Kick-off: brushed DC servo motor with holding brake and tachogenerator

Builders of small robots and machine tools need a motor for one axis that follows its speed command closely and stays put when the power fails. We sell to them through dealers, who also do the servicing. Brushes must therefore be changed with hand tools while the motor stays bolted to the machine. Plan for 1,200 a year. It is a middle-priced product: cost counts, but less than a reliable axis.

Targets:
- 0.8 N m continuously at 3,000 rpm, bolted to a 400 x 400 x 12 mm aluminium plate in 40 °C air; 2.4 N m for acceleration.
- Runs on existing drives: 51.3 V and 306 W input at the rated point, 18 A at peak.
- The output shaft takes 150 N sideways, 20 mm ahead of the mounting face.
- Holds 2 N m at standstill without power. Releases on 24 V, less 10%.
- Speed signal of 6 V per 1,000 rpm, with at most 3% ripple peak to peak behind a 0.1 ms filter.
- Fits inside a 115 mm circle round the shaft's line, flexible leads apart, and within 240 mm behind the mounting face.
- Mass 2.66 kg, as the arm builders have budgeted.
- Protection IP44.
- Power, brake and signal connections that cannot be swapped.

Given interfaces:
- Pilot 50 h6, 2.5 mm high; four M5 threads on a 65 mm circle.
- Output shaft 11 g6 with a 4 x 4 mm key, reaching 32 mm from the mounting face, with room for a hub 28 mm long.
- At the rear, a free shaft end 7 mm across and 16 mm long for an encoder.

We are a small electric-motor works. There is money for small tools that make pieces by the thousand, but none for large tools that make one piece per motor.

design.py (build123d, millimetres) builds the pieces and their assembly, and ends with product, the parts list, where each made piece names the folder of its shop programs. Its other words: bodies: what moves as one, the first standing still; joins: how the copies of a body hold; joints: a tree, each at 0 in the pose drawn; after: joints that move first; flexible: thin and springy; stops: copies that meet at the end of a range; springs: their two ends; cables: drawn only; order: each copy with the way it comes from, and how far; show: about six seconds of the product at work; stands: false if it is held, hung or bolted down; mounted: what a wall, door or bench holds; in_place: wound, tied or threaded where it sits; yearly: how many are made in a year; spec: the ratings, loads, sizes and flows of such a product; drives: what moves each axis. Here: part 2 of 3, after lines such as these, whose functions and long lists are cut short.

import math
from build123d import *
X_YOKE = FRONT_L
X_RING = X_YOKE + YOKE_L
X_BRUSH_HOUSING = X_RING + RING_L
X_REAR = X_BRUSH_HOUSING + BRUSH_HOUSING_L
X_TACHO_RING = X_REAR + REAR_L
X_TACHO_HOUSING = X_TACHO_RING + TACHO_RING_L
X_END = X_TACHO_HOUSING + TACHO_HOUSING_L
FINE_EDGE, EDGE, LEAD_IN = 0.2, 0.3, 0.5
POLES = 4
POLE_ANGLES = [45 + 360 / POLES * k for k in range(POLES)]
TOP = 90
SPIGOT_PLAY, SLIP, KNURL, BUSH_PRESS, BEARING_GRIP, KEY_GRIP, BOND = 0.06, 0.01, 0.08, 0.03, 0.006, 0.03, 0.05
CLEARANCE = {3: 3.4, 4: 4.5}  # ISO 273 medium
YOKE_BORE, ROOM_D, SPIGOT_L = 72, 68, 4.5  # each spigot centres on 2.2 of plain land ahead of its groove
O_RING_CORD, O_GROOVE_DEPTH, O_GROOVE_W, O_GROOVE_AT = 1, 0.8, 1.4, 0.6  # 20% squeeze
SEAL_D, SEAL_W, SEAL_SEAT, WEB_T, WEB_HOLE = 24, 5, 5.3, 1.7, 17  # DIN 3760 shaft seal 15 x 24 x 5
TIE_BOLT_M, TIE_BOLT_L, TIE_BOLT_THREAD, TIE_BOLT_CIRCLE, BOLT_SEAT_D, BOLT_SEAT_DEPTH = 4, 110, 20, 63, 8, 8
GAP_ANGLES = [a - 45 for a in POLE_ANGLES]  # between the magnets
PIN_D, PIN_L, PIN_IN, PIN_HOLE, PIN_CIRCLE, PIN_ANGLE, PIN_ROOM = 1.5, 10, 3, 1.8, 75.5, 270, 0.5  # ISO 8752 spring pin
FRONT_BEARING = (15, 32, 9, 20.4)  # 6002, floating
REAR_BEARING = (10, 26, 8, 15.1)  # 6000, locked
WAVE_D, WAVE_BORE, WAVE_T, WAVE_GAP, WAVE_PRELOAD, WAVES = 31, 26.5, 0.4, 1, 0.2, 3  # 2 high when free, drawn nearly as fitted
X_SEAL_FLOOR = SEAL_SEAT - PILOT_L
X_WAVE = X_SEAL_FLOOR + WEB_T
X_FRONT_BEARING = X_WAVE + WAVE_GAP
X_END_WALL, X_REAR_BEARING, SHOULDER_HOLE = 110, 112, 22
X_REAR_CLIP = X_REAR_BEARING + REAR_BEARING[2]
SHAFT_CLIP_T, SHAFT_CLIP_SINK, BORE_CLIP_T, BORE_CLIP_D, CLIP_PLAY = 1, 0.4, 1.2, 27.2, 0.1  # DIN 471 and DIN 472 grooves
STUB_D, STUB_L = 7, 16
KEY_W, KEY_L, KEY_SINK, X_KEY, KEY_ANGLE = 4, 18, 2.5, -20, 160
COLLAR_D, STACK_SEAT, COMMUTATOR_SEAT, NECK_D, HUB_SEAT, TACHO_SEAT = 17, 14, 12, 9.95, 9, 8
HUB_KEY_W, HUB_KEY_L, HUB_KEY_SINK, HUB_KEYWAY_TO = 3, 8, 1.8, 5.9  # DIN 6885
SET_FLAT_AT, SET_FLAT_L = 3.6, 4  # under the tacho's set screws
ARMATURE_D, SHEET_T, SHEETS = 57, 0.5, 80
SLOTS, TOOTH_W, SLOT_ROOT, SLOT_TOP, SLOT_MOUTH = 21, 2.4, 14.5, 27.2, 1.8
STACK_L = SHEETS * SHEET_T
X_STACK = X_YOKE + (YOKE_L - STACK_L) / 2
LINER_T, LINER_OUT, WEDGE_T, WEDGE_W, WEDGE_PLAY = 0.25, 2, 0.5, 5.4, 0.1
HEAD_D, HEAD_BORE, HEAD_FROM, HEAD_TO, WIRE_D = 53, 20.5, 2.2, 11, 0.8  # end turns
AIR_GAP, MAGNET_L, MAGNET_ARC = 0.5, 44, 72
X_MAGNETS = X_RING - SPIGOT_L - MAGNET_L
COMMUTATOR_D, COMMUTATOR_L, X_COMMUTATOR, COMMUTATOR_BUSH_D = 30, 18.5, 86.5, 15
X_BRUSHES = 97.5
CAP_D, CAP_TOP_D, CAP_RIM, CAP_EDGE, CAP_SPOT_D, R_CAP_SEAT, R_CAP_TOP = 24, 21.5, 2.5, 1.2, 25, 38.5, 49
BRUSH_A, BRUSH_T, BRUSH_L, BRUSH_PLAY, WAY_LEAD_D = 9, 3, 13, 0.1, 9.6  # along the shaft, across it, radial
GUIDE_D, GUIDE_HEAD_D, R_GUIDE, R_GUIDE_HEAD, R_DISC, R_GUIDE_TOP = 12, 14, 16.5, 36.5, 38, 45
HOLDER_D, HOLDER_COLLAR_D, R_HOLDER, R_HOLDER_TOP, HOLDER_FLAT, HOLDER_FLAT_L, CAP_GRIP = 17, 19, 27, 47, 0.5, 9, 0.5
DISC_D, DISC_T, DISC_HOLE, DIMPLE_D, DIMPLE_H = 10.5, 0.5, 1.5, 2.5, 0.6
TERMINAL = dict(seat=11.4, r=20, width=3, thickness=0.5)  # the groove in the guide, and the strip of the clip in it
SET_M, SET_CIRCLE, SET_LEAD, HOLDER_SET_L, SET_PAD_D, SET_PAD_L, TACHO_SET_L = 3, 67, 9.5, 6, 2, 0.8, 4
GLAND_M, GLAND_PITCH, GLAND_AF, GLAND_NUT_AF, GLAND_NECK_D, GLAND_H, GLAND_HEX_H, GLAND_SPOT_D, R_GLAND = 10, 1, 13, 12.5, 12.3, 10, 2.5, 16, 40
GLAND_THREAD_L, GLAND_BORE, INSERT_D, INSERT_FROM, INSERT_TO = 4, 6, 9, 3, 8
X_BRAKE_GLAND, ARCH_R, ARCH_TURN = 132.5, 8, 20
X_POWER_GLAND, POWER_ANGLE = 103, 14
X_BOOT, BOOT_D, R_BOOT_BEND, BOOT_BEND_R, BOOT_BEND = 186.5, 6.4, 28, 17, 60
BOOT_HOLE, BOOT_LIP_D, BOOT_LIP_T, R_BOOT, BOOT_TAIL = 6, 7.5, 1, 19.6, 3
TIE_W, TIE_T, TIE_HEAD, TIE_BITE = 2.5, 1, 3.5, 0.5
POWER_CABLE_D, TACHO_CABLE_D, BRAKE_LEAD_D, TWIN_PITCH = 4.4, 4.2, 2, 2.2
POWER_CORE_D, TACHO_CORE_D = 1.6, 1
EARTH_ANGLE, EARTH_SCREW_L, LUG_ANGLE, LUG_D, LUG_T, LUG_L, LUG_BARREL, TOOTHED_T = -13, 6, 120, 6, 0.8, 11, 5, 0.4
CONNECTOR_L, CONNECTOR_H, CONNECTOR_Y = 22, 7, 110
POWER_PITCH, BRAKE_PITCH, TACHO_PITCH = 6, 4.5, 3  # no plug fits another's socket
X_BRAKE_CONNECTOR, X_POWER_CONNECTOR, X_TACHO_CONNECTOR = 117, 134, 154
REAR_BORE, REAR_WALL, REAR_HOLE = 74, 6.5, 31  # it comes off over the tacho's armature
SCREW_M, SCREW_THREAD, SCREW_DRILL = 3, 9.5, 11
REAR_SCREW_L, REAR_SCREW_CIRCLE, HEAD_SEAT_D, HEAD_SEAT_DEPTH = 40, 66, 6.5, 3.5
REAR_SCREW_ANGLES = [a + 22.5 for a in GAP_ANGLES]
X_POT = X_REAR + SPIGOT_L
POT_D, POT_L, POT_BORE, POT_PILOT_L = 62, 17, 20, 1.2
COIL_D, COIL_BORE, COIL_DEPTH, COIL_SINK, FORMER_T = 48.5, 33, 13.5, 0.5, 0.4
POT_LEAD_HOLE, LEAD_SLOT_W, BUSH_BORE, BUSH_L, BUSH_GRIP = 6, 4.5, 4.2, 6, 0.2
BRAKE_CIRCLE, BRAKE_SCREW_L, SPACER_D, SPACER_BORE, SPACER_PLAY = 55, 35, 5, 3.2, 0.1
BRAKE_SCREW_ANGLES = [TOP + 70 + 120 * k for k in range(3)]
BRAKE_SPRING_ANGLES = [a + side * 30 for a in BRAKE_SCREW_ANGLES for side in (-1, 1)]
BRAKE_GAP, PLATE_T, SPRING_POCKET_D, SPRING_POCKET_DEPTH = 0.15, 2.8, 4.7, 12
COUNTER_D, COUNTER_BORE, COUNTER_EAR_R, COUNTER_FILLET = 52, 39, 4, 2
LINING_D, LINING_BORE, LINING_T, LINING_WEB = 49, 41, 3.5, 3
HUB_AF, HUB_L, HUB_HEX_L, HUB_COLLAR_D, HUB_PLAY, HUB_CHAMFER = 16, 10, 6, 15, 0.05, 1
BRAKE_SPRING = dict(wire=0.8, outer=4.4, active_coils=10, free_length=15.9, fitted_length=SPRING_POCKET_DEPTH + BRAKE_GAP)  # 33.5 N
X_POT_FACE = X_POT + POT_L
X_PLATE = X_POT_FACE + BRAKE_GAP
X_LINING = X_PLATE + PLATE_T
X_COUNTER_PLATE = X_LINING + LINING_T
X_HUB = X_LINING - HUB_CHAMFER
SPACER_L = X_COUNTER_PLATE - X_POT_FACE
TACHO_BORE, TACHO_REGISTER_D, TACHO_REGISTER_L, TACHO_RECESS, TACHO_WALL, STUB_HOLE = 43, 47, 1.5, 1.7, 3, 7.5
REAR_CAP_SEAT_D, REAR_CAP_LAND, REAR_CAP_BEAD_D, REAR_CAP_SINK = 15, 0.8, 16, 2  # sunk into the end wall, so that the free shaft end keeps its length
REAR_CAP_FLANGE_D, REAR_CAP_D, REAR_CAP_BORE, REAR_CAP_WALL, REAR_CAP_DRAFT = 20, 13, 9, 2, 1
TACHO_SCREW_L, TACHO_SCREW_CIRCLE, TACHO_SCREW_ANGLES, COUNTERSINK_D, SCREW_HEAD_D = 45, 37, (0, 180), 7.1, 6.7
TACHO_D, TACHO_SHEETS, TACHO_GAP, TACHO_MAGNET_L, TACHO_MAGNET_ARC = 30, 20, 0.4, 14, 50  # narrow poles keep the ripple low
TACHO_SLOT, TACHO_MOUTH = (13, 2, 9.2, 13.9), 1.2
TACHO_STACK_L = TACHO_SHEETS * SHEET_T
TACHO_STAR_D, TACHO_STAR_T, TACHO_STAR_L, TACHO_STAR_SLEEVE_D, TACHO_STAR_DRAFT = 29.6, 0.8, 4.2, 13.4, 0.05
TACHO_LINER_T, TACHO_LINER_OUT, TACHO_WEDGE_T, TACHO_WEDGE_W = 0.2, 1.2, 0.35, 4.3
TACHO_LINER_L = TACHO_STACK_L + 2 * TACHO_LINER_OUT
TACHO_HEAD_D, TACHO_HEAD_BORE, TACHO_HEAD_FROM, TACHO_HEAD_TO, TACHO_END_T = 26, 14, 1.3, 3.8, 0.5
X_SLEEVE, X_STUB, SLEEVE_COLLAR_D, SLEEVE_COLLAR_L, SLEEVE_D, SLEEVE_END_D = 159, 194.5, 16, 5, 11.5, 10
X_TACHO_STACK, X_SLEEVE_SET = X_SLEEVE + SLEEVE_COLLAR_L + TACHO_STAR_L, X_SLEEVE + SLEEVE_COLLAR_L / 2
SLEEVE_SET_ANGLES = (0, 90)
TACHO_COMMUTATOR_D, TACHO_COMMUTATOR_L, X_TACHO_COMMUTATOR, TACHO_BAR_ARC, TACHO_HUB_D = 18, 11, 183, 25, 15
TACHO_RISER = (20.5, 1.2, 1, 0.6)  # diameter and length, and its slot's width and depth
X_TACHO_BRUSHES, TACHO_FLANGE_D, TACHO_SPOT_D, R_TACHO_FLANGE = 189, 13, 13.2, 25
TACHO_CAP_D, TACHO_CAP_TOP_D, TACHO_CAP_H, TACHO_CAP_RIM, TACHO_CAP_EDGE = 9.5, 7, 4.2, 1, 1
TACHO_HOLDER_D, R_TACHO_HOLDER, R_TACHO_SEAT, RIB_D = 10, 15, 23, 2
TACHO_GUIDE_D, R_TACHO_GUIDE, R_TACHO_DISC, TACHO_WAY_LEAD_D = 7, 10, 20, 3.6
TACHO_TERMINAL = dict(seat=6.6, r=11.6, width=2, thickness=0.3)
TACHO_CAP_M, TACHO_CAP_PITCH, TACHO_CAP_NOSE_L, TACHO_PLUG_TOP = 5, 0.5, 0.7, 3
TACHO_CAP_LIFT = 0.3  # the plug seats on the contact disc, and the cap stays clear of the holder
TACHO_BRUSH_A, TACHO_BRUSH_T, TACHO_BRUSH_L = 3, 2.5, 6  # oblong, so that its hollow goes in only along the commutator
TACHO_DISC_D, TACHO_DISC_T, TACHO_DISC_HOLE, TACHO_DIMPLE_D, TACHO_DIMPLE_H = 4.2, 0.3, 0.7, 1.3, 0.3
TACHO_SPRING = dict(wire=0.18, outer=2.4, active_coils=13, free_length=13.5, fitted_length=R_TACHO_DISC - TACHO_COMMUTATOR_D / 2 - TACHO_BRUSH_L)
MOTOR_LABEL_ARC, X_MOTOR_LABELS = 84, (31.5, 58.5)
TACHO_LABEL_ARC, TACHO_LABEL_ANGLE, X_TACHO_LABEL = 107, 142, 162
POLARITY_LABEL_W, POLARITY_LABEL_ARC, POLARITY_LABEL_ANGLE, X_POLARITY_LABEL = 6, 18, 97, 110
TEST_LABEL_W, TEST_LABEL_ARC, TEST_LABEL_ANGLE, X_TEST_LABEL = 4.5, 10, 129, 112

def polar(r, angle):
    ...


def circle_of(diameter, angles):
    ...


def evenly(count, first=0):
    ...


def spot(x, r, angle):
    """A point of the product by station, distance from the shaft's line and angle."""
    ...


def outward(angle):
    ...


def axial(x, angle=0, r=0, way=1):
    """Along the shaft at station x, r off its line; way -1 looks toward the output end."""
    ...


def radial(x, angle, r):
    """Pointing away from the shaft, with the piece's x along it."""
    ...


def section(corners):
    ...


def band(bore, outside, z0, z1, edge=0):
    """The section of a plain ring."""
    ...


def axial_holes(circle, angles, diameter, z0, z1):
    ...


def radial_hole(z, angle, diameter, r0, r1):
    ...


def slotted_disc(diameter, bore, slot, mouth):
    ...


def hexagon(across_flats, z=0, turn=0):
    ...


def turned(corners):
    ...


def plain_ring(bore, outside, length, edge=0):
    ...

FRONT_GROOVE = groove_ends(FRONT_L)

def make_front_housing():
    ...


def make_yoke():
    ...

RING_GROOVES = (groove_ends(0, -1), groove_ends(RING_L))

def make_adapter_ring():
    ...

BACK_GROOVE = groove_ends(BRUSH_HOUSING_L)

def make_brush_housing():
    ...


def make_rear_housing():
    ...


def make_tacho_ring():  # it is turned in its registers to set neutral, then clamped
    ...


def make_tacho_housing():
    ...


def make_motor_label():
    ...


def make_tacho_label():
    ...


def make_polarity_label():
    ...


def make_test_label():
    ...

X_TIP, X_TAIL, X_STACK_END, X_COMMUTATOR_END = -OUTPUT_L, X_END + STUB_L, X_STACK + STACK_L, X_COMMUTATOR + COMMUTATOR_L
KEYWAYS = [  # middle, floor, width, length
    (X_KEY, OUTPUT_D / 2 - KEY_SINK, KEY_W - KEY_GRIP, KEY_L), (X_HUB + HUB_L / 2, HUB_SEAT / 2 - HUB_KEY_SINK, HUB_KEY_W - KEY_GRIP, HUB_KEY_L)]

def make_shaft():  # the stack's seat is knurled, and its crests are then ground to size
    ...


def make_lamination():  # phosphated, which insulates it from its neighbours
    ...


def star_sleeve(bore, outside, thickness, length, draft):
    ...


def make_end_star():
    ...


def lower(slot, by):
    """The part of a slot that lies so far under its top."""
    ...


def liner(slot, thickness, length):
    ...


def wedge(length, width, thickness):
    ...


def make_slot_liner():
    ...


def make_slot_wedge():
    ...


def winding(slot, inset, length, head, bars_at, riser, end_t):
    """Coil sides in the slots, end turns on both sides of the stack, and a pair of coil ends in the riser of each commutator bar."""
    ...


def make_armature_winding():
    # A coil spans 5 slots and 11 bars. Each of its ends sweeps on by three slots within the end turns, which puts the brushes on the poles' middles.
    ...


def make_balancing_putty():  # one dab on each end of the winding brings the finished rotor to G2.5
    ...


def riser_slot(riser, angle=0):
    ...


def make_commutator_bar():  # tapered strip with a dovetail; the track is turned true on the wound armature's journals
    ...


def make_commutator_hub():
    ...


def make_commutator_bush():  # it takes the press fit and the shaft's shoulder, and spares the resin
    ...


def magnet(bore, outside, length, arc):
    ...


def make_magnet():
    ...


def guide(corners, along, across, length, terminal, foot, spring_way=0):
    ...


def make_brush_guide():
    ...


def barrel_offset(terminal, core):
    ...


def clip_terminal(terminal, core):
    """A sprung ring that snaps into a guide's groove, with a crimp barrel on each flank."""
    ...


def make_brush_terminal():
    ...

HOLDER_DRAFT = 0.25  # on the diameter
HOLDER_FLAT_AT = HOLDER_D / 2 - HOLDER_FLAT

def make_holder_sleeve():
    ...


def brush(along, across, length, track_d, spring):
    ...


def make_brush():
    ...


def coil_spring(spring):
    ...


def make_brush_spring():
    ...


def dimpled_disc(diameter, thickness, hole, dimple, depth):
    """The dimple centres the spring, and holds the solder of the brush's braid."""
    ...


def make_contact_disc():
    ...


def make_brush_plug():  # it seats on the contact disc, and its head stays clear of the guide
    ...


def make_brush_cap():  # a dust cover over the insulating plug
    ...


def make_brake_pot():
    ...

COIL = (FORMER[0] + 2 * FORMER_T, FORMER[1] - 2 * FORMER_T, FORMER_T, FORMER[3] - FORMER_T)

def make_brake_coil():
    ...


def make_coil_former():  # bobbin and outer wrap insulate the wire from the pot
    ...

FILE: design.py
def make_brake_plate():
    with BuildPart() as part:
        revolve(band(POT_BORE, POT_D, 0, PLATE_T), Axis.Z)  # it covers both poles of the pot
        axial_holes(BRAKE_CIRCLE, BRAKE_SCREW_ANGLES, SPACER_D, 0, PLATE_T)  # the spacers guide it here and take the torque
    return part.part


def make_counter_plate():
    with BuildPart() as part:
        with BuildSketch() as outline:
            Circle(COUNTER_D / 2)
            with Locations(*circle_of(BRAKE_CIRCLE, BRAKE_SCREW_ANGLES)):
                Circle(COUNTER_EAR_R)
            fillet([v for v in outline.vertices() if abs(math.hypot(v.X, v.Y) - COUNTER_D / 2) < 0.01 and abs(v.Y) > 0.01], COUNTER_FILLET)
            Circle(COUNTER_BORE / 2, mode=Mode.SUBTRACT)
        extrude(amount=PLATE_T)
        axial_holes(BRAKE_CIRCLE, BRAKE_SCREW_ANGLES, CLEARANCE[SCREW_M], 0, PLATE_T)
    return part.part


def friction_disc(stock):
    """With stock on both rubbing faces."""
    relief = (LINING_T - LINING_WEB) / 2
    return [(0, relief), (LINING_BORE - 2 * relief, relief), (LINING_BORE + 2 * stock, -stock), (LINING_D, -stock), (LINING_D, LINING_T + stock),
            (LINING_BORE + 2 * stock, LINING_T + stock), (LINING_BORE - 2 * relief, LINING_T - relief), (0, LINING_T - relief)]


def make_friction_disc(stock=0):
    with BuildPart() as part:
        revolve(section(friction_disc(stock)), Axis.Z)
        extrude(hexagon(HUB_AF - 2 * stock), amount=LINING_T, mode=Mode.SUBTRACT)
    return part.part


HUB_CORNERS = math.ceil(HUB_AF / math.cos(math.radians(30)))
BRAKE_HUB = [
    (HUB_SEAT, 0, FINE_EDGE), (HUB_CORNERS, 0, HUB_CHAMFER), (HUB_CORNERS, HUB_HEX_L - (HUB_CORNERS - HUB_COLLAR_D) / 4), (HUB_COLLAR_D, HUB_HEX_L),
    (HUB_COLLAR_D, HUB_L, EDGE), (HUB_SEAT, HUB_L, EDGE)]


def make_brake_hub():
    with BuildPart() as part:
        extrude(hexagon(HUB_AF - HUB_PLAY), amount=HUB_L)
        revolve(section(BRAKE_HUB), Axis.Z, mode=Mode.INTERSECT)
        Box(HUB_KEYWAY_TO, HUB_KEY_W, HUB_L, align=(Align.MIN, Align.CENTER, Align.MIN), mode=Mode.SUBTRACT)
    return part.part


def brake_spacer(stock):
    """With stock on both ends."""
    return [(SPACER_BORE, -stock), (SPACER_D - SPACER_PLAY, -stock, FINE_EDGE + stock), (SPACER_D - SPACER_PLAY, SPACER_L + stock, FINE_EDGE + stock), (SPACER_BORE, SPACER_L + stock)]


def make_brake_spacer():
    return turned(brake_spacer(0))


def make_brake_spring():
    return coil_spring(BRAKE_SPRING)


# ---- Tachogenerator

Z_TACHO_COMMUTATOR, SLEEVE_L = X_TACHO_COMMUTATOR - X_SLEEVE, X_STUB - X_SLEEVE
TACHO_SLEEVE = [
    (TACHO_SEAT, 0, FINE_EDGE), (SLEEVE_COLLAR_D, 0, EDGE), (SLEEVE_COLLAR_D, SLEEVE_COLLAR_L, EDGE), (SLEEVE_D - BOND, SLEEVE_COLLAR_L), (SLEEVE_D - BOND, Z_TACHO_COMMUTATOR, FINE_EDGE),
    (SLEEVE_END_D - BOND, Z_TACHO_COMMUTATOR), (SLEEVE_END_D - BOND, SLEEVE_L, EDGE), (TACHO_SEAT, SLEEVE_L)]


def make_tacho_sleeve():  # stack and commutator slide on and are bonded, so the reamed bore keeps its size
    with BuildPart() as part:
        revolve(section(TACHO_SLEEVE), Axis.Z)
        for angle in SLEEVE_SET_ANGLES:
            radial_hole(SLEEVE_COLLAR_L / 2, angle, SET_M, TACHO_SEAT / 2 - 1, SLEEVE_COLLAR_D / 2 + 1)
    return part.part


def make_tacho_lamination():  # phosphated, which insulates it from its neighbours
    with BuildPart() as part:
        extrude(slotted_disc(TACHO_D, SLEEVE_D, TACHO_SLOT, TACHO_MOUTH), amount=SHEET_T)
    return part.part


def make_tacho_star():
    with BuildPart() as part:
        extrude(slotted_disc(TACHO_STAR_D, TACHO_STAR_SLEEVE_D - 1, TACHO_SLOT, TACHO_MOUTH), amount=TACHO_STAR_T)
        revolve(star_sleeve(SLEEVE_D + BOND, TACHO_STAR_SLEEVE_D, TACHO_STAR_T, TACHO_STAR_L, TACHO_STAR_DRAFT), Axis.Z)
    return part.part


TACHO_LINED_SLOT = lower(TACHO_SLOT, TACHO_WEDGE_T + WEDGE_PLAY)


def make_tacho_liner():
    return liner(TACHO_LINED_SLOT, TACHO_LINER_T, TACHO_LINER_L)


def make_tacho_wedge():
    return wedge(TACHO_LINER_L, TACHO_WEDGE_W, TACHO_WEDGE_T)


def make_tacho_winding():
    head = (TACHO_HEAD_BORE, TACHO_HEAD_D, TACHO_HEAD_FROM, TACHO_HEAD_TO)
    return winding(lower(TACHO_SLOT, TACHO_WEDGE_T + BOND), TACHO_LINER_T, TACHO_STACK_L, head, X_TACHO_COMMUTATOR - X_TACHO_STACK, TACHO_RISER, TACHO_END_T)


def make_tacho_hub():
    return plain_ring(SLEEVE_END_D, TACHO_HUB_D, TACHO_COMMUTATOR_L, EDGE)


def make_tacho_bar():
    with BuildPart() as part:
        revolve(band(TACHO_HUB_D, TACHO_COMMUTATOR_D, 0, TACHO_COMMUTATOR_L), Axis.Z, revolution_arc=TACHO_BAR_ARC)
        revolve(band(TACHO_HUB_D, TACHO_RISER[0], 0, TACHO_RISER[1]), Axis.Z, revolution_arc=TACHO_BAR_ARC)
        riser_slot(TACHO_RISER, TACHO_BAR_ARC / 2)
    return part.part


def make_tacho_magnet():
    return magnet(TACHO_D + 2 * TACHO_GAP, TACHO_BORE - BOND, TACHO_MAGNET_L, TACHO_MAGNET_ARC)


TACHO_GUIDE_L, TACHO_GUIDE_FLOOR = R_TACHO_FLANGE - R_TACHO_GUIDE, R_TACHO_DISC - R_TACHO_GUIDE
TACHO_THREAD_END = TACHO_GUIDE_FLOOR + 1.5 * TACHO_CAP_PITCH
TACHO_GUIDE = [
    (0, 0), (TACHO_GUIDE_D, 0), (TACHO_GUIDE_D, TACHO_GUIDE_L), (TACHO_CAP_M, TACHO_GUIDE_L), (TACHO_CAP_M, TACHO_THREAD_END),
    (TACHO_CAP_M - TACHO_CAP_PITCH, TACHO_THREAD_END), (TACHO_CAP_M - TACHO_CAP_PITCH, TACHO_GUIDE_FLOOR),
    (TACHO_WAY_LEAD_D, TACHO_GUIDE_FLOOR), (0, TACHO_GUIDE_FLOOR - TACHO_WAY_LEAD_D / 2)]


def make_tacho_guide():
    return guide(TACHO_GUIDE, TACHO_BRUSH_A, TACHO_BRUSH_T, TACHO_GUIDE_FLOOR, TACHO_TERMINAL, R_TACHO_GUIDE)


def make_tacho_terminal():
    return clip_terminal(TACHO_TERMINAL, TACHO_CORE_D)


TACHO_HOLDER_IN, TACHO_HOLDER_OUT = R_TACHO_HOLDER - R_TACHO_SEAT, R_TACHO_FLANGE - R_TACHO_SEAT
TACHO_HOLDER = [
    (TACHO_GUIDE_D, TACHO_HOLDER_IN), (TACHO_HOLDER_D - BOND - HOLDER_DRAFT, TACHO_HOLDER_IN), (TACHO_HOLDER_D - BOND, 0), (TACHO_FLANGE_D, 0),
    (TACHO_FLANGE_D, TACHO_HOLDER_OUT, EDGE), (TACHO_GUIDE_D, TACHO_HOLDER_OUT)]


def make_tacho_holder():
    with BuildPart() as part:
        revolve(section(TACHO_HOLDER), Axis.Z)
        with Locations((-TACHO_HOLDER_D / 2, 0, 0)):  # the rib lines the brush way up with the shaft, and takes the cap's torque
            Cone((RIB_D - BOND - HOLDER_DRAFT) / 2, (RIB_D - BOND) / 2, -TACHO_HOLDER_IN, align=(Align.CENTER, Align.CENTER, Align.MAX))
    return part.part


def make_tacho_brush():
    return brush(TACHO_BRUSH_A, TACHO_BRUSH_T, TACHO_BRUSH_L, TACHO_COMMUTATOR_D, TACHO_SPRING)


def make_tacho_spring():
    return coil_spring(TACHO_SPRING)


def make_tacho_disc():
    return dimpled_disc(TACHO_DISC_D, TACHO_DISC_T, TACHO_DISC_HOLE, TACHO_DIMPLE_D, TACHO_DIMPLE_H)


STEM_L = R_TACHO_FLANGE - R_TACHO_DISC - TACHO_DISC_T
TACHO_PLUG = [
    (0, -STEM_L), (TACHO_DISC_D, -STEM_L), (TACHO_DISC_D, TACHO_CAP_NOSE_L - STEM_L), (TACHO_CAP_M, TACHO_CAP_NOSE_L + EDGE - STEM_L), (TACHO_CAP_M, TACHO_PLUG_TOP), (0, TACHO_PLUG_TOP)]
TACHO_CAP = [
    (TACHO_CAP_M, TACHO_CAP_LIFT), (TACHO_CAP_D, TACHO_CAP_LIFT), (TACHO_CAP_D, TACHO_CAP_RIM), (TACHO_CAP_TOP_D, TACHO_CAP_H), (0, TACHO_CAP_H), (0, TACHO_PLUG_TOP), (TACHO_CAP_M, TACHO_PLUG_TOP)]


def make_tacho_plug():
    return turned(TACHO_PLUG)


def make_tacho_cap():
    with BuildPart() as part:
        revolve(section(TACHO_CAP), Axis.Z)
        fillet(part.edges().filter_by(GeomType.CIRCLE).sort_by(Axis.Z)[-1], TACHO_CAP_EDGE)
    return part.part


REAR_CAP_H = STUB_L + 2 * REAR_CAP_WALL  # as much room behind the shaft as the cap is thick
REAR_CAP = [
    (REAR_CAP_BORE + REAR_CAP_DRAFT, -REAR_CAP_SINK), (REAR_CAP_SEAT_D, -REAR_CAP_SINK), (REAR_CAP_BEAD_D, -(REAR_CAP_SINK + REAR_CAP_LAND) / 2), (REAR_CAP_BEAD_D, -REAR_CAP_LAND),
    (REAR_CAP_SEAT_D + CAP_GRIP, -REAR_CAP_LAND), (REAR_CAP_SEAT_D + CAP_GRIP, 0), (REAR_CAP_FLANGE_D, 0), (REAR_CAP_FLANGE_D, REAR_CAP_WALL, LEAD_IN),
    (REAR_CAP_D + REAR_CAP_DRAFT, REAR_CAP_WALL), (REAR_CAP_D, REAR_CAP_H, LEAD_IN), (0, REAR_CAP_H), (0, REAR_CAP_H - REAR_CAP_WALL), (REAR_CAP_BORE, REAR_CAP_H - REAR_CAP_WALL)]


def make_rear_cap():  # it keeps splashes off the rear shaft end, and pulls out for an encoder
    return turned(REAR_CAP)


# ---- Standard parts

def inner_ring(bearing):
    bore, _, width, rim = bearing
    return turned([(bore, 0, EDGE), (rim, 0), (rim, width), (bore, width, EDGE)])


def outer_ring(bearing):
    """With its balls and shields, which lie a little below the faces."""
    _, outside, width, rim = bearing
    race, room = outside - (outside - rim) / 2.5, rim + 0.2
    return turned([(room, EDGE), (race, EDGE), (race, 0), (outside, 0, EDGE), (outside, width, EDGE), (race, width), (race, width - EDGE), (room, width - EDGE)])


def make_front_bearing_inner_ring():
    return inner_ring(FRONT_BEARING)


def make_front_bearing_outer_ring():
    return outer_ring(FRONT_BEARING)


def make_rear_bearing_inner_ring():
    return inner_ring(REAR_BEARING)


def make_rear_bearing_outer_ring():
    return outer_ring(REAR_BEARING)


def make_wave_washer():
    rise = WAVE_GAP + WAVE_PRELOAD - WAVE_T
    with BuildPart() as part:
        for first in evenly(WAVES):
            stations = []
            for k in range(13):
                with BuildSketch(Plane.XZ.rotated((0, 0, first + k * 30 / WAVES)), mode=Mode.PRIVATE) as strip:
                    with Locations(((WAVE_D + WAVE_BORE) / 4, WAVE_T / 2 + rise * math.sin(math.radians(15 * k)) ** 2)):
                        Rectangle((WAVE_D - WAVE_BORE) / 2, WAVE_T)
                stations.append(strip.sketch)
            loft(stations)
    return part.part


def make_shaft_seal():
    shaft = FRONT_BEARING[0]
    return turned([(shaft + 1, 0), (SEAL_D, 0, EDGE), (SEAL_D, SEAL_W, LEAD_IN), (SEAL_D - 2.5, SEAL_W), (SEAL_D - 2.5, 1.5), (shaft + 3, 1.5), (shaft + 3.5, SEAL_W - 0.5),
                   (shaft + 1, SEAL_W - 0.5), (shaft - 0.4, SEAL_W - 1.5), (shaft + 1, 1.5)])


def ring_in(bore):
    with BuildPart() as part:
        Torus((bore - O_RING_CORD) / 2, O_RING_CORD / 2)
    return part.part


def make_o_ring():
    return ring_in(YOKE_BORE)


def make_rear_o_ring():
    return ring_in(REAR_BORE)


def circlip(groove_d, width, thickness):
    """Its width counts outward from the groove on a shaft, and inward (negative) in a bore."""
    eye = abs(width) * 0.75
    eye_r = groove_d / 2 + math.copysign(eye + 0.3, width)
    eye_angle = math.degrees(math.asin((eye + 0.4) / eye_r))
    with BuildPart() as part:
        with BuildSketch():
            Circle(groove_d / 2 + max(width, 0))
            Circle(groove_d / 2 + min(width, 0), mode=Mode.SUBTRACT)
            with Locations(polar(eye_r, eye_angle), polar(eye_r, -eye_angle)):
                Circle(eye)
                Circle(eye / 2, mode=Mode.SUBTRACT)
            Rectangle(groove_d, 1, align=(Align.MIN, Align.CENTER), mode=Mode.SUBTRACT)
        extrude(amount=thickness)
    return part.part


def make_bore_circlip():
    return circlip(BORE_CLIP_D, -2.4, BORE_CLIP_T)


def make_bearing_circlip():
    return circlip(REAR_BEARING[0] - SHAFT_CLIP_SINK, 1.8, SHAFT_CLIP_T)


def make_hub_circlip():
    return circlip(HUB_SEAT - SHAFT_CLIP_SINK, 1.7, SHAFT_CLIP_T)


def key(width, length):
    with BuildPart() as part:
        with BuildSketch():
            SlotOverall(length, width)
        extrude(amount=width)
    return part.part


def make_output_key():
    return key(KEY_W, KEY_L)


def make_hub_key():
    return key(HUB_KEY_W, HUB_KEY_L)


def make_spring_pin():
    with BuildPart() as part:
        revolve(section([(PIN_D - 0.6, 0), (PIN_D, 0, 0.15), (PIN_D, PIN_L, 0.15), (PIN_D - 0.6, PIN_L)]), Axis.Z, revolution_arc=345)
    return part.part


def socket_screw(corners, top, key_af, key_depth):
    with BuildPart() as part:
        revolve(section(corners), Axis.Z)
        extrude(hexagon(key_af, top), amount=-key_depth, mode=Mode.SUBTRACT)
    return part.part


def cap_screw(length):
    return socket_screw([(0, -length), (SCREW_M, -length, EDGE), (SCREW_M, 0), (5.5, 0), (5.5, SCREW_M, EDGE), (0, SCREW_M)], SCREW_M, 2.5, 1.6)


def make_rear_screw():
    return cap_screw(REAR_SCREW_L)


def make_brake_screw():
    return cap_screw(BRAKE_SCREW_L)


def make_earth_screw():
    return cap_screw(EARTH_SCREW_L)


def make_toothed_washer():  # pressed flat
    with BuildPart() as part:
        with BuildSketch():
            Circle(LUG_D / 2)
            Circle(SCREW_M / 2 + 0.1, mode=Mode.SUBTRACT)
            with PolarLocations(LUG_D / 2, 9):
                Rectangle(1.4, 0.4, mode=Mode.SUBTRACT)
        extrude(amount=TOOTHED_T)
    return part.part


def make_earth_lug():
    barrel = POWER_CORE_D / 2 + LUG_T
    with BuildPart() as part:
        with BuildSketch():
            Circle(LUG_D / 2)
            Rectangle(LUG_L - LUG_BARREL, 2 * barrel, align=(Align.MIN, Align.CENTER))
            Circle(SCREW_M / 2 + 0.1, mode=Mode.SUBTRACT)
        extrude(amount=LUG_T)
        with BuildSketch(Plane.YZ.offset(LUG_L - LUG_BARREL)):
            with Locations((0, barrel)):
                Circle(barrel)
                Circle(POWER_CORE_D / 2, mode=Mode.SUBTRACT)
        extrude(amount=LUG_BARREL)
    return part.part


def make_tacho_screw():
    cone = (SCREW_HEAD_D - SCREW_M) / 2
    return socket_screw([(0, -TACHO_SCREW_L), (SCREW_M, -TACHO_SCREW_L, EDGE), (SCREW_M, -cone), (SCREW_HEAD_D, 0), (0, 0)], 0, 2, 1.3)


def make_holder_set_screw():
    tip, body = -HOLDER_SET_L - SET_PAD_L, -HOLDER_SET_L
    return socket_screw([(0, tip), (SET_PAD_D, tip), (SET_PAD_D, body), (SET_M, body, EDGE), (SET_M, 0), (0, 0)], 0, 1.5, 1.6)


def make_tacho_set_screw():
    return socket_screw([(0, -TACHO_SET_L), (SET_M, -TACHO_SET_L, EDGE), (SET_M, 0), (0, 0)], 0, 1.5, 1.6)


def make_tie_bolt():
    return socket_screw([(0, -TIE_BOLT_L), (TIE_BOLT_M, -TIE_BOLT_L, LEAD_IN), (TIE_BOLT_M, 0), (7, 0), (7, TIE_BOLT_M, EDGE), (0, TIE_BOLT_M)], TIE_BOLT_M, 3, 2.2)


def make_gland():  # body and cap nut as one piece
    with BuildPart() as part:
        extrude(hexagon(GLAND_AF), amount=GLAND_HEX_H)
        extrude(hexagon(GLAND_NUT_AF, GLAND_H - GLAND_HEX_H), amount=GLAND_HEX_H)
        revolve(band(0, GLAND_AF + 1.5, 0, GLAND_H, 0.7), Axis.Z, mode=Mode.INTERSECT)
        revolve(band(0, GLAND_NECK_D, GLAND_HEX_H, GLAND_H - GLAND_HEX_H), Axis.Z)
        revolve(band(0, GLAND_M, -GLAND_THREAD_L, 0), Axis.Z)
        Hole(GLAND_BORE / 2)
        revolve(band(0, INSERT_D, INSERT_FROM, GLAND_H), Axis.Z, mode=Mode.SUBTRACT)
    return part.part


def make_gland_insert():  # both inserts are drawn as the cap nut has squeezed them
    return plain_ring(POWER_CABLE_D, INSERT_D, INSERT_TO - INSERT_FROM)


def make_twin_insert():
    with BuildPart() as part:
        with BuildSketch():
            Circle(INSERT_D / 2)
            with PolarLocations(TWIN_PITCH / 2, 2, 90 - ARCH_TURN):
                Circle(BRAKE_LEAD_D / 2, mode=Mode.SUBTRACT)
        extrude(amount=INSERT_TO - INSERT_FROM)
    return part.part


def make_lead_bush():
    return turned([(BUSH_BORE, -BUSH_L), (POT_LEAD_HOLE + BUSH_GRIP, -BUSH_L, EDGE), (POT_LEAD_HOLE + BUSH_GRIP, 0), (BOOT_LIP_D, 0), (BOOT_LIP_D, BOOT_LIP_T), (BUSH_BORE, BOOT_LIP_T)])


def make_boot():
    straight = R_BOOT_BEND - R_BOOT
    with BuildPart() as part:
        with BuildLine(Plane.XZ) as path:
            Line((0, -BOOT_TAIL), (0, straight))
            CenterArc((-BOOT_BEND_R, straight), BOOT_BEND_R, 0, BOOT_BEND)
        with BuildSketch(Plane.XY.offset(-BOOT_TAIL)):
            Circle(BOOT_D / 2)
            Circle(TACHO_CABLE_D / 2, mode=Mode.SUBTRACT)
        sweep(path=path.line)
        revolve(band(BOOT_D - 1, BOOT_LIP_D, 0, BOOT_LIP_T), Axis.Z)
    return part.part


def make_cable_tie():  # squeezes the boot's tail onto the cable, and so takes a pull
    bore = BOOT_D - TIE_BITE
    with BuildPart() as part:
        with BuildSketch():
            Circle(bore / 2 + TIE_T)
            with Locations(((bore + TIE_T + TIE_HEAD) / 2, 0)):
                RectangleRounded(TIE_HEAD, TIE_HEAD, LEAD_IN)
            Circle(bore / 2, mode=Mode.SUBTRACT)
        extrude(amount=-TIE_W)
    return part.part


def connector(poles, pitch):
    """A plug lying on its side, with the cable's end at y = 0; its square pole keys it."""
    nose, across = CONNECTOR_L / 2.5, [(k - (poles - 1) / 2) * pitch for k in range(poles)]
    with BuildPart() as part:
        Box(poles * pitch, CONNECTOR_L - nose, CONNECTOR_H, align=(Align.CENTER, Align.MIN, Align.MIN))
        chamfer(part.edges().filter_by(Axis.Y), LEAD_IN)
        with BuildSketch(Plane.XZ.offset(nose - CONNECTOR_L)):
            with Locations(*[(x, CONNECTOR_H / 2) for x in across[:-1]]):
                Circle(0.4 * pitch)
            with Locations((across[-1], CONNECTOR_H / 2)):
                RectangleRounded(0.8 * pitch, 0.8 * pitch, LEAD_IN)
            with Locations(*[(x, CONNECTOR_H / 2) for x in across]):
                Circle(pitch / 6, mode=Mode.SUBTRACT)
        extrude(amount=-nose)
        with Locations((0, CONNECTOR_L / 2, CONNECTOR_H)):
            Box(pitch * 2 / 3, CONNECTOR_L / 2, 1.2, align=(Align.CENTER, Align.CENTER, Align.MIN))
    return part.part


def make_power_connector():
    return connector(3, POWER_PITCH)


def make_brake_connector():
    return connector(2, BRAKE_PITCH)


def make_tacho_connector():
    return connector(3, TACHO_PITCH)


def on_earth_screw(height):
    """Above the inner face of the brush housing's end wall."""
    return Plane(spot(X_END_WALL - height, TIE_BOLT_CIRCLE / 2, EARTH_ANGLE), x_dir=outward(LUG_ANGLE), z_dir=(-1, 0, 0))


if __name__ == "__main__":
    lamination, star, slot_liner, slot_wedge, bar = make_lamination(), make_end_star(), make_slot_liner(), make_slot_wedge(), make_commutator_bar()
    field_magnet, tacho_magnet, tacho_lamination, tacho_bar = make_magnet(), make_tacho_magnet(), make_tacho_lamination(), make_tacho_bar()
    brush_guide, holder_sleeve, carbon, brush_spring = make_brush_guide(), make_holder_sleeve(), make_brush(), make_brush_spring()
    disc, plug, cap = make_contact_disc(), make_brush_plug(), make_brush_cap()
    tacho_guide, tacho_holder, tacho_carbon, tacho_spring = make_tacho_guide(), make_tacho_holder(), make_tacho_brush(), make_tacho_spring()
    tacho_disc, tacho_plug, tacho_cap = make_tacho_disc(), make_tacho_plug(), make_tacho_cap()
    tacho_star, tacho_liner, tacho_wedge, putty = make_tacho_star(), make_tacho_liner(), make_tacho_wedge(), make_balancing_putty()
    terminal, tacho_terminal = make_brush_terminal(), make_tacho_terminal()
    spacer, brake_spring = make_brake_spacer(), make_brake_spring()
    o_ring, pin, tie_bolt = make_o_ring(), make_spring_pin(), make_tie_bolt()
    rear_screw, brake_screw, tacho_screw = make_rear_screw(), make_brake_screw(), make_tacho_screw()
    holder_set, tacho_set = make_holder_set_screw(), make_tacho_set_screw()
    gland, motor_label = make_gland(), make_motor_label()
    slots, tacho_slots = evenly(SLOTS, KEY_ANGLE), evenly(TACHO_SLOT[0], KEY_ANGLE)
    assembly = Compound(children=[
        axial(0) * make_front_housing(),  # Front housing-1
        axial(X_YOKE) * make_yoke(),  # Yoke-1
        axial(X_RING) * make_adapter_ring(),  # Adapter ring-1
        axial(X_BRUSH_HOUSING) * make_brush_housing(),  # Brush housing-1
        axial(X_REAR) * make_rear_housing(),  # Rear housing-1
        axial(X_TACHO_RING) * make_tacho_ring(),  # Tacho ring-1
        axial(X_TACHO_HOUSING) * make_tacho_housing(),  # Tacho housing-1
        *[axial(X_MAGNETS, a - MAGNET_ARC / 2) * field_magnet for a in POLE_ANGLES],  # Magnet
        *[axial(x, PIN_ANGLE, PIN_CIRCLE / 2) * pin for x in (X_YOKE + PIN_IN - PIN_L, X_RING - PIN_IN)],  # Spring pin
        *[axial(x) * o_ring for x in (sum(FRONT_GROOVE) / 2, *(X_RING + sum(ends) / 2 for ends in RING_GROOVES))],  # O-ring
        axial(X_BRUSH_HOUSING + sum(BACK_GROOVE) / 2) * make_rear_o_ring(),  # Rear O-ring-1
        *[axial(BOLT_SEAT_DEPTH, a, TIE_BOLT_CIRCLE / 2, -1) * tie_bolt for a in GAP_ANGLES],  # Tie bolt
        axial(X_SEAL_FLOOR - SEAL_W) * make_shaft_seal(),  # Shaft seal-1
        axial(X_WAVE) * make_wave_washer(),  # Wave washer-1
        axial(X_FRONT_BEARING) * make_front_bearing_outer_ring(),  # Front bearing outer ring-1
        axial(X_FRONT_BEARING) * make_front_bearing_inner_ring(),  # Front bearing inner ring-1
        axial(X_REAR_BEARING) * make_rear_bearing_outer_ring(),  # Rear bearing outer ring-1
        axial(X_REAR_BEARING) * make_rear_bearing_inner_ring(),  # Rear bearing inner ring-1
        axial(X_REAR_CLIP) * make_bore_circlip(),  # Bore circlip-1
        axial(X_REAR_CLIP) * make_bearing_circlip(),  # Bearing circlip-1
        axial(0, KEY_ANGLE) * make_shaft(),  # Shaft-1
        radial(KEYWAYS[0][0], KEY_ANGLE, KEYWAYS[0][1]) * make_output_key(),  # Output key-1
        *[axial(X_STACK + k * SHEET_T, KEY_ANGLE) * lamination for k in range(SHEETS)],  # Lamination
        *[axial(x, KEY_ANGLE, 0, way) * star for x, way in ((X_STACK, -1), (X_STACK_END, 1))],  # End star
        *[axial(X_STACK - LINER_OUT, a) * slot_liner for a in slots],  # Slot liner
        *[radial(X_STACK + STACK_L / 2, a, SLOT_TOP - WEDGE_T) * slot_wedge for a in slots],  # Slot wedge
        axial(X_STACK, KEY_ANGLE) * make_armature_winding(),  # Armature winding-1
        *[axial(x, KEY_ANGLE, 0, way) * putty for x, way in ((X_STACK - HEAD_TO, -1), (X_STACK_END + HEAD_TO, 1))],  # Balancing putty
        axial(X_COMMUTATOR, KEY_ANGLE) * make_commutator_bush(),  # Commutator bush-1
        axial(X_COMMUTATOR, KEY_ANGLE) * make_commutator_hub(),  # Commutator hub-1
        *[axial(X_COMMUTATOR, a) * bar for a in slots],  # Commutator bar
        *[radial(X_BRUSHES, a, R_GUIDE) * brush_guide for a in POLE_ANGLES],  # Brush guide
        *[radial(X_BRUSHES, a, R_CAP_SEAT) * holder_sleeve for a in POLE_ANGLES],  # Holder sleeve

        *[axial(X_BRUSHES + HOLDER_FLAT_AT + SET_PAD_L + HOLDER_SET_L, a, SET_CIRCLE / 2) * holder_set for a in POLE_ANGLES],  # Holder set screw
        *[radial(X_BRUSHES, a, TERMINAL["r"]) * terminal for a in POLE_ANGLES],  # Brush terminal
        *[radial(X_BRUSHES, a, COMMUTATOR_D / 2) * carbon for a in POLE_ANGLES],  # Brush
        *[radial(X_BRUSHES, a, COMMUTATOR_D / 2 + BRUSH_L) * brush_spring for a in POLE_ANGLES],  # Brush spring
        *[radial(X_BRUSHES, a, R_DISC) * disc for a in POLE_ANGLES],  # Contact disc
        *[radial(X_BRUSHES, a, R_DISC + DISC_T) * plug for a in POLE_ANGLES],  # Brush plug
        *[radial(X_BRUSHES, a, R_CAP_SEAT) * cap for a in POLE_ANGLES],  # Brush cap
        Location(on_earth_screw(0)) * make_toothed_washer(),  # Toothed washer-1
        Location(on_earth_screw(TOOTHED_T)) * make_earth_lug(),  # Earth lug-1
        Location(on_earth_screw(TOOTHED_T + LUG_T)) * make_earth_screw(),  # Earth screw-1
        axial(X_POT) * make_brake_pot(),  # Brake pot-1
        axial(X_POT_FACE - COIL_DEPTH) * make_brake_coil(),  # Brake coil-1
        axial(X_POT_FACE - COIL_DEPTH) * make_coil_former(),  # Coil former-1
        *[axial(X_POT_FACE - SPRING_POCKET_DEPTH, a, BRAKE_CIRCLE / 2) * brake_spring for a in BRAKE_SPRING_ANGLES],  # Brake spring
        axial(X_PLATE) * make_brake_plate(),  # Brake plate-1
        axial(X_LINING, KEY_ANGLE) * make_friction_disc(),  # Friction disc-1
        axial(X_COUNTER_PLATE) * make_counter_plate(),  # Counter plate-1
        *[axial(X_POT_FACE, a, BRAKE_CIRCLE / 2) * spacer for a in BRAKE_SCREW_ANGLES],  # Brake spacer
        *[axial(X_COUNTER_PLATE + PLATE_T, a, BRAKE_CIRCLE / 2) * brake_screw for a in BRAKE_SCREW_ANGLES],  # Brake screw
        axial(X_HUB, KEY_ANGLE) * make_brake_hub(),  # Brake hub-1
        radial(KEYWAYS[1][0], KEY_ANGLE, KEYWAYS[1][1]) * make_hub_key(),  # Hub key-1
        axial(X_HUB + HUB_L) * make_hub_circlip(),  # Hub circlip-1
        *[axial(X_TACHO_RING - HEAD_SEAT_DEPTH, a, REAR_SCREW_CIRCLE / 2) * rear_screw for a in REAR_SCREW_ANGLES],  # Rear screw
        axial(X_SLEEVE, KEY_ANGLE) * make_tacho_sleeve(),  # Tacho sleeve-1
        *[radial(X_SLEEVE_SET, KEY_ANGLE + a, SET_FLAT_AT + TACHO_SET_L) * tacho_set for a in SLEEVE_SET_ANGLES],  # Tacho set screw
        *[axial(X_TACHO_STACK + k * SHEET_T, KEY_ANGLE) * tacho_lamination for k in range(TACHO_SHEETS)],  # Tacho lamination
        *[axial(x, KEY_ANGLE, 0, way) * tacho_star for x, way in ((X_TACHO_STACK, -1), (X_TACHO_STACK + TACHO_STACK_L, 1))],  # Tacho star
        *[axial(X_TACHO_STACK - TACHO_LINER_OUT, a) * tacho_liner for a in tacho_slots],  # Tacho liner
        *[radial(X_TACHO_STACK + TACHO_STACK_L / 2, a, TACHO_SLOT[3] - TACHO_WEDGE_T) * tacho_wedge for a in tacho_slots],  # Tacho wedge
        axial(X_TACHO_STACK, KEY_ANGLE) * make_tacho_winding(),  # Tacho winding-1
        axial(X_TACHO_COMMUTATOR, KEY_ANGLE) * make_tacho_hub(),  # Tacho hub-1
        *[axial(X_TACHO_COMMUTATOR, a - TACHO_BAR_ARC / 2) * tacho_bar for a in tacho_slots],  # Tacho bar
        *[axial(X_TACHO_STACK + (TACHO_STACK_L - TACHO_MAGNET_L) / 2, a - TACHO_MAGNET_ARC / 2) * tacho_magnet for a in POLE_ANGLES],  # Tacho magnet
        *[radial(X_TACHO_BRUSHES, a, R_TACHO_GUIDE) * tacho_guide for a in POLE_ANGLES],  # Tacho guide
        *[radial(X_TACHO_BRUSHES, a, R_TACHO_SEAT) * tacho_holder for a in POLE_ANGLES],  # Tacho holder
        *[radial(X_TACHO_BRUSHES, a, TACHO_TERMINAL["r"]) * tacho_terminal for a in POLE_ANGLES],  # Tacho terminal
        *[radial(X_TACHO_BRUSHES, a, TACHO_COMMUTATOR_D / 2) * tacho_carbon for a in POLE_ANGLES],  # Tacho brush
        *[radial(X_TACHO_BRUSHES, a, TACHO_COMMUTATOR_D / 2 + TACHO_BRUSH_L) * tacho_spring for a in POLE_ANGLES],  # Tacho spring
        *[radial(X_TACHO_BRUSHES, a, R_TACHO_DISC) * tacho_disc for a in POLE_ANGLES],  # Tacho disc
        *[radial(X_TACHO_BRUSHES, a, R_TACHO_FLANGE) * tacho_plug for a in POLE_ANGLES],  # Tacho plug
        *[radial(X_TACHO_BRUSHES, a, R_TACHO_FLANGE) * tacho_cap for a in POLE_ANGLES],  # Tacho cap
        axial(X_END) * make_rear_cap(),  # Rear cap-1
        *[axial(X_END - (COUNTERSINK_D - SCREW_HEAD_D) / 2, a, TACHO_SCREW_CIRCLE / 2) * tacho_screw for a in TACHO_SCREW_ANGLES],  # Tacho screw
        radial(X_POWER_GLAND, POWER_ANGLE, R_GLAND) * gland,  # Gland-1
        radial(X_POWER_GLAND, POWER_ANGLE, R_GLAND + INSERT_FROM) * make_gland_insert(),  # Gland insert-1
        radial(X_BRAKE_GLAND, TOP, R_GLAND) * gland,  # Gland-2
        radial(X_BRAKE_GLAND, TOP, R_GLAND + INSERT_FROM) * make_twin_insert(),  # Twin insert-1
        radial(X_BRAKE_GLAND, TOP, POT_D / 2) * make_lead_bush(),  # Lead bush-1
        radial(X_BOOT, TOP, R_BOOT) * make_boot(),  # Boot-1
        radial(X_BOOT, TOP, R_BOOT) * make_cable_tie(),  # Cable tie-1
        Location((X_POWER_CONNECTOR, CONNECTOR_Y, 0)) * make_power_connector(),  # Power connector-1
        Location((X_BRAKE_CONNECTOR, CONNECTOR_Y, 0)) * make_brake_connector(),  # Brake connector-1
        Location((X_TACHO_CONNECTOR, CONNECTOR_Y, 0)) * make_tacho_connector(),  # Tacho connector-1
        *[axial(x, TOP - MOTOR_LABEL_ARC / 2) * motor_label for x in X_MOTOR_LABELS],  # Motor label
        axial(X_TACHO_LABEL, TACHO_LABEL_ANGLE - TACHO_LABEL_ARC / 2) * make_tacho_label(),  # Tacho label-1
        axial(X_POLARITY_LABEL, POLARITY_LABEL_ANGLE - POLARITY_LABEL_ARC / 2) * make_polarity_label(),  # Polarity label-1
        axial(X_TEST_LABEL, TEST_LABEL_ANGLE - TEST_LABEL_ARC / 2) * make_test_label(),  # Test label-1
    ])


# ---- Cables

def lead(diameter, finish, points, start=None, end=None):
    """A cable through points on the frame; start and end are its directions there."""
    legs = [b - a for a, b in zip(points, points[1:])]
    ways = [Vector(start or legs[0]), *(a / a.dot(a) + b / b.dot(b) for a, b in zip(legs, legs[1:])), Vector(end or legs[-1])]
    return {"d": diameter, "finish": finish, "through": [["frame", [round(v, 2) for v in p], [round(v, 3) for v in w.normalized()]] for p, w in zip(points, ways)]}


def course(*rows):
    return [spot(*row) for row in rows]


def to_connector(x, across=0):
    return [Vector(x + across, CONNECTOR_Y - 12, CONNECTOR_H / 2), Vector(x + across, CONNECTOR_Y, CONNECTOR_H / 2)]


def barrel(gear, angle, side, way=1):
    """The mouth of the crimp barrel on one flank of a guide's terminal, toward the rear (1) or the front (-1)."""
    x, terminal, core = gear
    return spot(x + way * (terminal["width"] / 2 - EDGE), terminal["r"], angle) + outward(angle + 90 * side) * barrel_offset(terminal, core)


def link(gear, finish, wall, r, angle, side):
    """Half a turn to the opposite guide. It passes behind the holder between them, and is bonded to the end wall there."""
    core = gear[2]
    middle = course(*[(wall - core * lift, r - core * inward, angle + side * (90 + turn))
                      for turn, lift, inward in ((-52, 1.2, 1), (-32, 0.6, 0), (-16, 0.55, 0), (0, 0.55, 0), (16, 0.55, 0), (32, 0.6, 0), (52, 1.2, 1))])
    return lead(core, finish, [barrel(gear, angle, side), *middle, barrel(gear, angle + 180, -side)], BACK, FRONT)


def in_boot(turn):
    back, up = polar(BOOT_BEND_R, turn)
    return spot(X_BOOT - BOOT_BEND_R + back, R_BOOT_BEND + up, TOP)


FRONT, BACK = (-1, 0, 0), (1, 0, 0)
MOTOR_GEAR, TACHO_GEAR = (X_BRUSHES, TERMINAL, POWER_CORE_D), (X_TACHO_BRUSHES, TACHO_TERMINAL, TACHO_CORE_D)
R_LINKS, R_TACHO_LINKS, R_POWER_SPLIT, R_TACHO_SPLIT = (28.4, 25.5), (16.3, 14.5), 35, R_BOOT - BOOT_TAIL
PLUS, MINUS, TACHO_MINUS = POLE_ANGLES[0], POLE_ANGLES[3], POLE_ANGLES[1]
POWER_CABLE = course(
    *[(X_POWER_GLAND, r, POWER_ANGLE) for r in (R_POWER_SPLIT, R_GLAND + INSERT_FROM, R_GLAND + GLAND_H, R_GLAND + GLAND_H + 2)],
    (103, 59.5, 13), (105.5, 72.5, 5), (109, 76.5, -10), (112, 62, -32), (112.5, 49.5, -57), (112.5, 44.3, -75), (112.5, 43.3, -90), (113, 43.3, -110),
    (114.5, 43.4, -128), (120, 43.2, -156), (124.2, 42.9, -173), (127.6, 42.9, 166), (130.8, 42.9, 147), (136.5, 42.9, 122), (142.5, 43.2, 98), (147.5, 44, 73),
    (149, 43.3, 45), (146, 48, 10), (139, 72, -25)) + to_connector(X_POWER_CONNECTOR)
TACHO_CABLE = [spot(X_BOOT, r, TOP) for r in (R_TACHO_SPLIT, R_BOOT_BEND - 1)] + [in_boot(BOOT_BEND * k / 4) for k in range(5)] + course(
    (170, 46.5, 87), (157, 47, 73), (150, 49, 54), (142.5, 50.5, 45), (134, 45.5, 21), (125, 42.8, -18),
    (119.5, 43, -55), (117.2, 43.2, -92), (119.7, 43.3, -130), (126.5, 42.8, -162),
    (132, 42.8, 173), (135.3, 42.8, 157), (141.3, 42.8, 134), (147.7, 42.8, 110), (154, 43, 75), (155.5, 42.9, 45), (155, 48, 10), (152, 72, -25)) + to_connector(X_TACHO_CONNECTOR)


def brake_lead(side):
    """The two leads arch side by side out of the gland, toward the front and the far side, and fall behind the body."""
    foot, ahead = spot(X_BRAKE_GLAND, R_GLAND + INSERT_TO, TOP), Vector(*polar(1, 180 - ARCH_TURN))
    straight = course(*[(X_BRAKE_GLAND, r, TOP) for r in (COIL[1] / 2, R_GLAND + INSERT_TO - LEAD_IN)])
    arch = [foot + ahead * (ARCH_R - back) + Vector(0, 0, up) for back, up in (polar(ARCH_R, 20 * k) for k in range(7))]
    fall = course((118, 49.5, 80), (115.5, 45, 60), (115.5, 50, 26), (118, 67, -2), (118, 89, -22))
    turns = [ARCH_TURN] * len(straight + arch) + [30, 65, 90, 90, 90]
    points = [p + Vector(*polar(side * TWIN_PITCH / 2, 90 - turn)) for p, turn in zip(straight + arch + fall, turns)]
    return lead(BRAKE_LEAD_D, "black plastic", points + to_connector(X_BRAKE_CONNECTOR, side * TWIN_PITCH / 2), (0, 0, 1), (0, 1, 0))


def power_core(turn):
    """Where one of the three cores leaves the jacket."""
    along, across = polar(POWER_CORE_D / math.sqrt(3), turn)
    return spot(X_POWER_GLAND + along, R_POWER_SPLIT, POWER_ANGLE) + outward(POWER_ANGLE + 90) * across


def braid(x, r0, r1, angle, diameter):
    return lead(diameter, "copper", course((x, r0, angle), (x, r1, angle)))


CABLES = [
    lead(POWER_CABLE_D, "black plastic", POWER_CABLE),
    lead(POWER_CORE_D, "red plastic", [power_core(120), spot(102.5, 22.5, 23), barrel(MOTOR_GEAR, PLUS, -1)], outward(POWER_ANGLE + 180), FRONT),
    lead(POWER_CORE_D, "black plastic", [power_core(240), spot(106, 24.5, 8), spot(104.5, 21, -19), barrel(MOTOR_GEAR, MINUS, 1)], outward(POWER_ANGLE + 180), FRONT),
    lead(POWER_CORE_D, "#7fb241 plastic", [power_core(0), spot(106, 29, 18), spot(107, 26, 16), on_earth_screw(TOOTHED_T + LUG_T + POWER_CORE_D / 2).from_local_coords((LUG_L, 0, 0))],
         outward(POWER_ANGLE + 180), outward(LUG_ANGLE + 180)),
    link(MOTOR_GEAR, "red plastic", X_END_WALL, R_LINKS[0], PLUS, 1),
    link(MOTOR_GEAR, "black plastic", X_END_WALL, R_LINKS[1], MINUS, -1),
    *[braid(X_BRUSHES, COMMUTATOR_D / 2 + BRUSH_L + BRUSH_T / 4, R_DISC + DISC_T - DIMPLE_H, a, DISC_HOLE - 0.1) for a in POLE_ANGLES],
    brake_lead(1),
    brake_lead(-1),
    lead(TACHO_CABLE_D, "black plastic", TACHO_CABLE),
    *[lead(TACHO_CORE_D, finish, [spot(X_BOOT, R_TACHO_SPLIT, TOP - 2 * side), barrel(TACHO_GEAR, a, side, -1)], (0, 0, -1), BACK)
      for finish, a, side in (("blue plastic", PLUS, 1), ("white plastic", TACHO_MINUS, -1))],
    link(TACHO_GEAR, "blue plastic", X_END - TACHO_WALL, R_TACHO_LINKS[0], PLUS, -1),
    link(TACHO_GEAR, "white plastic", X_END - TACHO_WALL, R_TACHO_LINKS[1], TACHO_MINUS, 1),
    *[braid(X_TACHO_BRUSHES, TACHO_COMMUTATOR_D / 2 + TACHO_BRUSH_L + TACHO_BRUSH_T / 4, R_TACHO_DISC + TACHO_DISC_T - TACHO_DIMPLE_H, a, TACHO_DISC_HOLE - 0.1) for a in POLE_ANGLES],
]


# ---- Product

def copies(name, count=POLES):
    return [f"{name}-{k + 1}" for k in range(count)]


def made(name, material, finish, **more):
    return {name: {"folder": name.lower().replace(" ", "_"), "material": material, "finish": finish, **more}}


def thread(male, d, pitch, z0, z1, at=(0, 0)):
    return {"male": male, "d": d, "pitch": pitch, "from": [*at, z0], "to": [*at, z1]}


def put(names, way, travel):
    return {"put": [names] if isinstance(names, str) else names, "from": [round(v, 4) for v in way], "travel": travel}


def round_the_shaft(name, travel):
    return [put(copy, outward(a), travel) for copy, a in zip(copies(name), POLE_ANGLES)]


def moulded_round(name, insert, moulding, way):
    return [{"group": f"{name} {k + 1}", "steps": [{"put": [f"{insert}-{k + 1}"]}, put(f"{moulding}-{k + 1}", outward(a) * way, 30)]} for k, a in enumerate(POLE_ANGLES)]


def brush_sets(name, carbon, spring, disc):
    """On the bench, each brush's braid is drawn through its spring and soldered into the dimple of its disc."""
    return [{"group": f"{name} {k + 1}", "steps": [{"put": [f"{carbon}-{k + 1}"]}, *[put(f"{piece}-{k + 1}", outward(a), 5) for piece in (spring, disc)]]} for k, a in enumerate(POLE_ANGLES)]


def groups_round_the_shaft(name, travel):
    return [put(f"@{name} {k + 1}", outward(a), travel) for k, a in enumerate(POLE_ANGLES)]


def spring_ends(name, spring, x, r):
    return [{"copy": copy, "from": ["frame", list(spot(x, r - spring["fitted_length"], a))], "to": ["frame", list(spot(x, r, a))]} for copy, a in zip(copies(name), POLE_ANGLES)]


ALUMINIUM, STEEL, FREE_STEEL, BRASS = "aluminium 6061-T6", "mild steel S235", "free-cutting steel 11SMnPb30", "brass C360"
CORE_STEEL = "electrical steel M400-50A"
BEARING_6002, BEARING_6000 = (f"BEARING {number}-2Z/C3, greased for 150 C" for number in (6002, 6000))
GLAND = "cable gland M10 x 1, nickel-plated brass, for 3 to 5 mm"
TACHO_COMMUTATOR = "moulded commutator 18 x 10 x 11, 13 bars with risers, finish-turned"
BRAKE_COIL = "copper coil on a taped bobbin 48.4 x 33.1 x 13, with leads, 24 V 12 W"
TACHO_LINERS, TACHO_WEDGES, TACHO_BARS = (copies(name, TACHO_SLOT[0]) for name in ("Tacho liner", "Tacho wedge", "Tacho bar"))
LAMINATIONS, TACHO_LAMINATIONS = copies("Lamination", SHEETS), copies("Tacho lamination", TACHO_SHEETS)
STACKS = {"stack": LAMINATIONS, "tacho stack": TACHO_LAMINATIONS}
LINERS, WEDGES, BARS = (copies(name, SLOTS) for name in ("Slot liner", "Slot wedge", "Commutator bar"))
BRAKE_SPRINGS = copies("Brake spring", len(BRAKE_SPRING_ANGLES))

product = {
    "name": "DC servo motor with brake and tachogenerator",
    "yearly": 1200,
    "pieces": {
        **made("Front housing", ALUMINIUM, "aluminium"),
        **made("Yoke", STEEL, "#2b2c33 paint"),
        **made("Adapter ring", ALUMINIUM, "aluminium"),
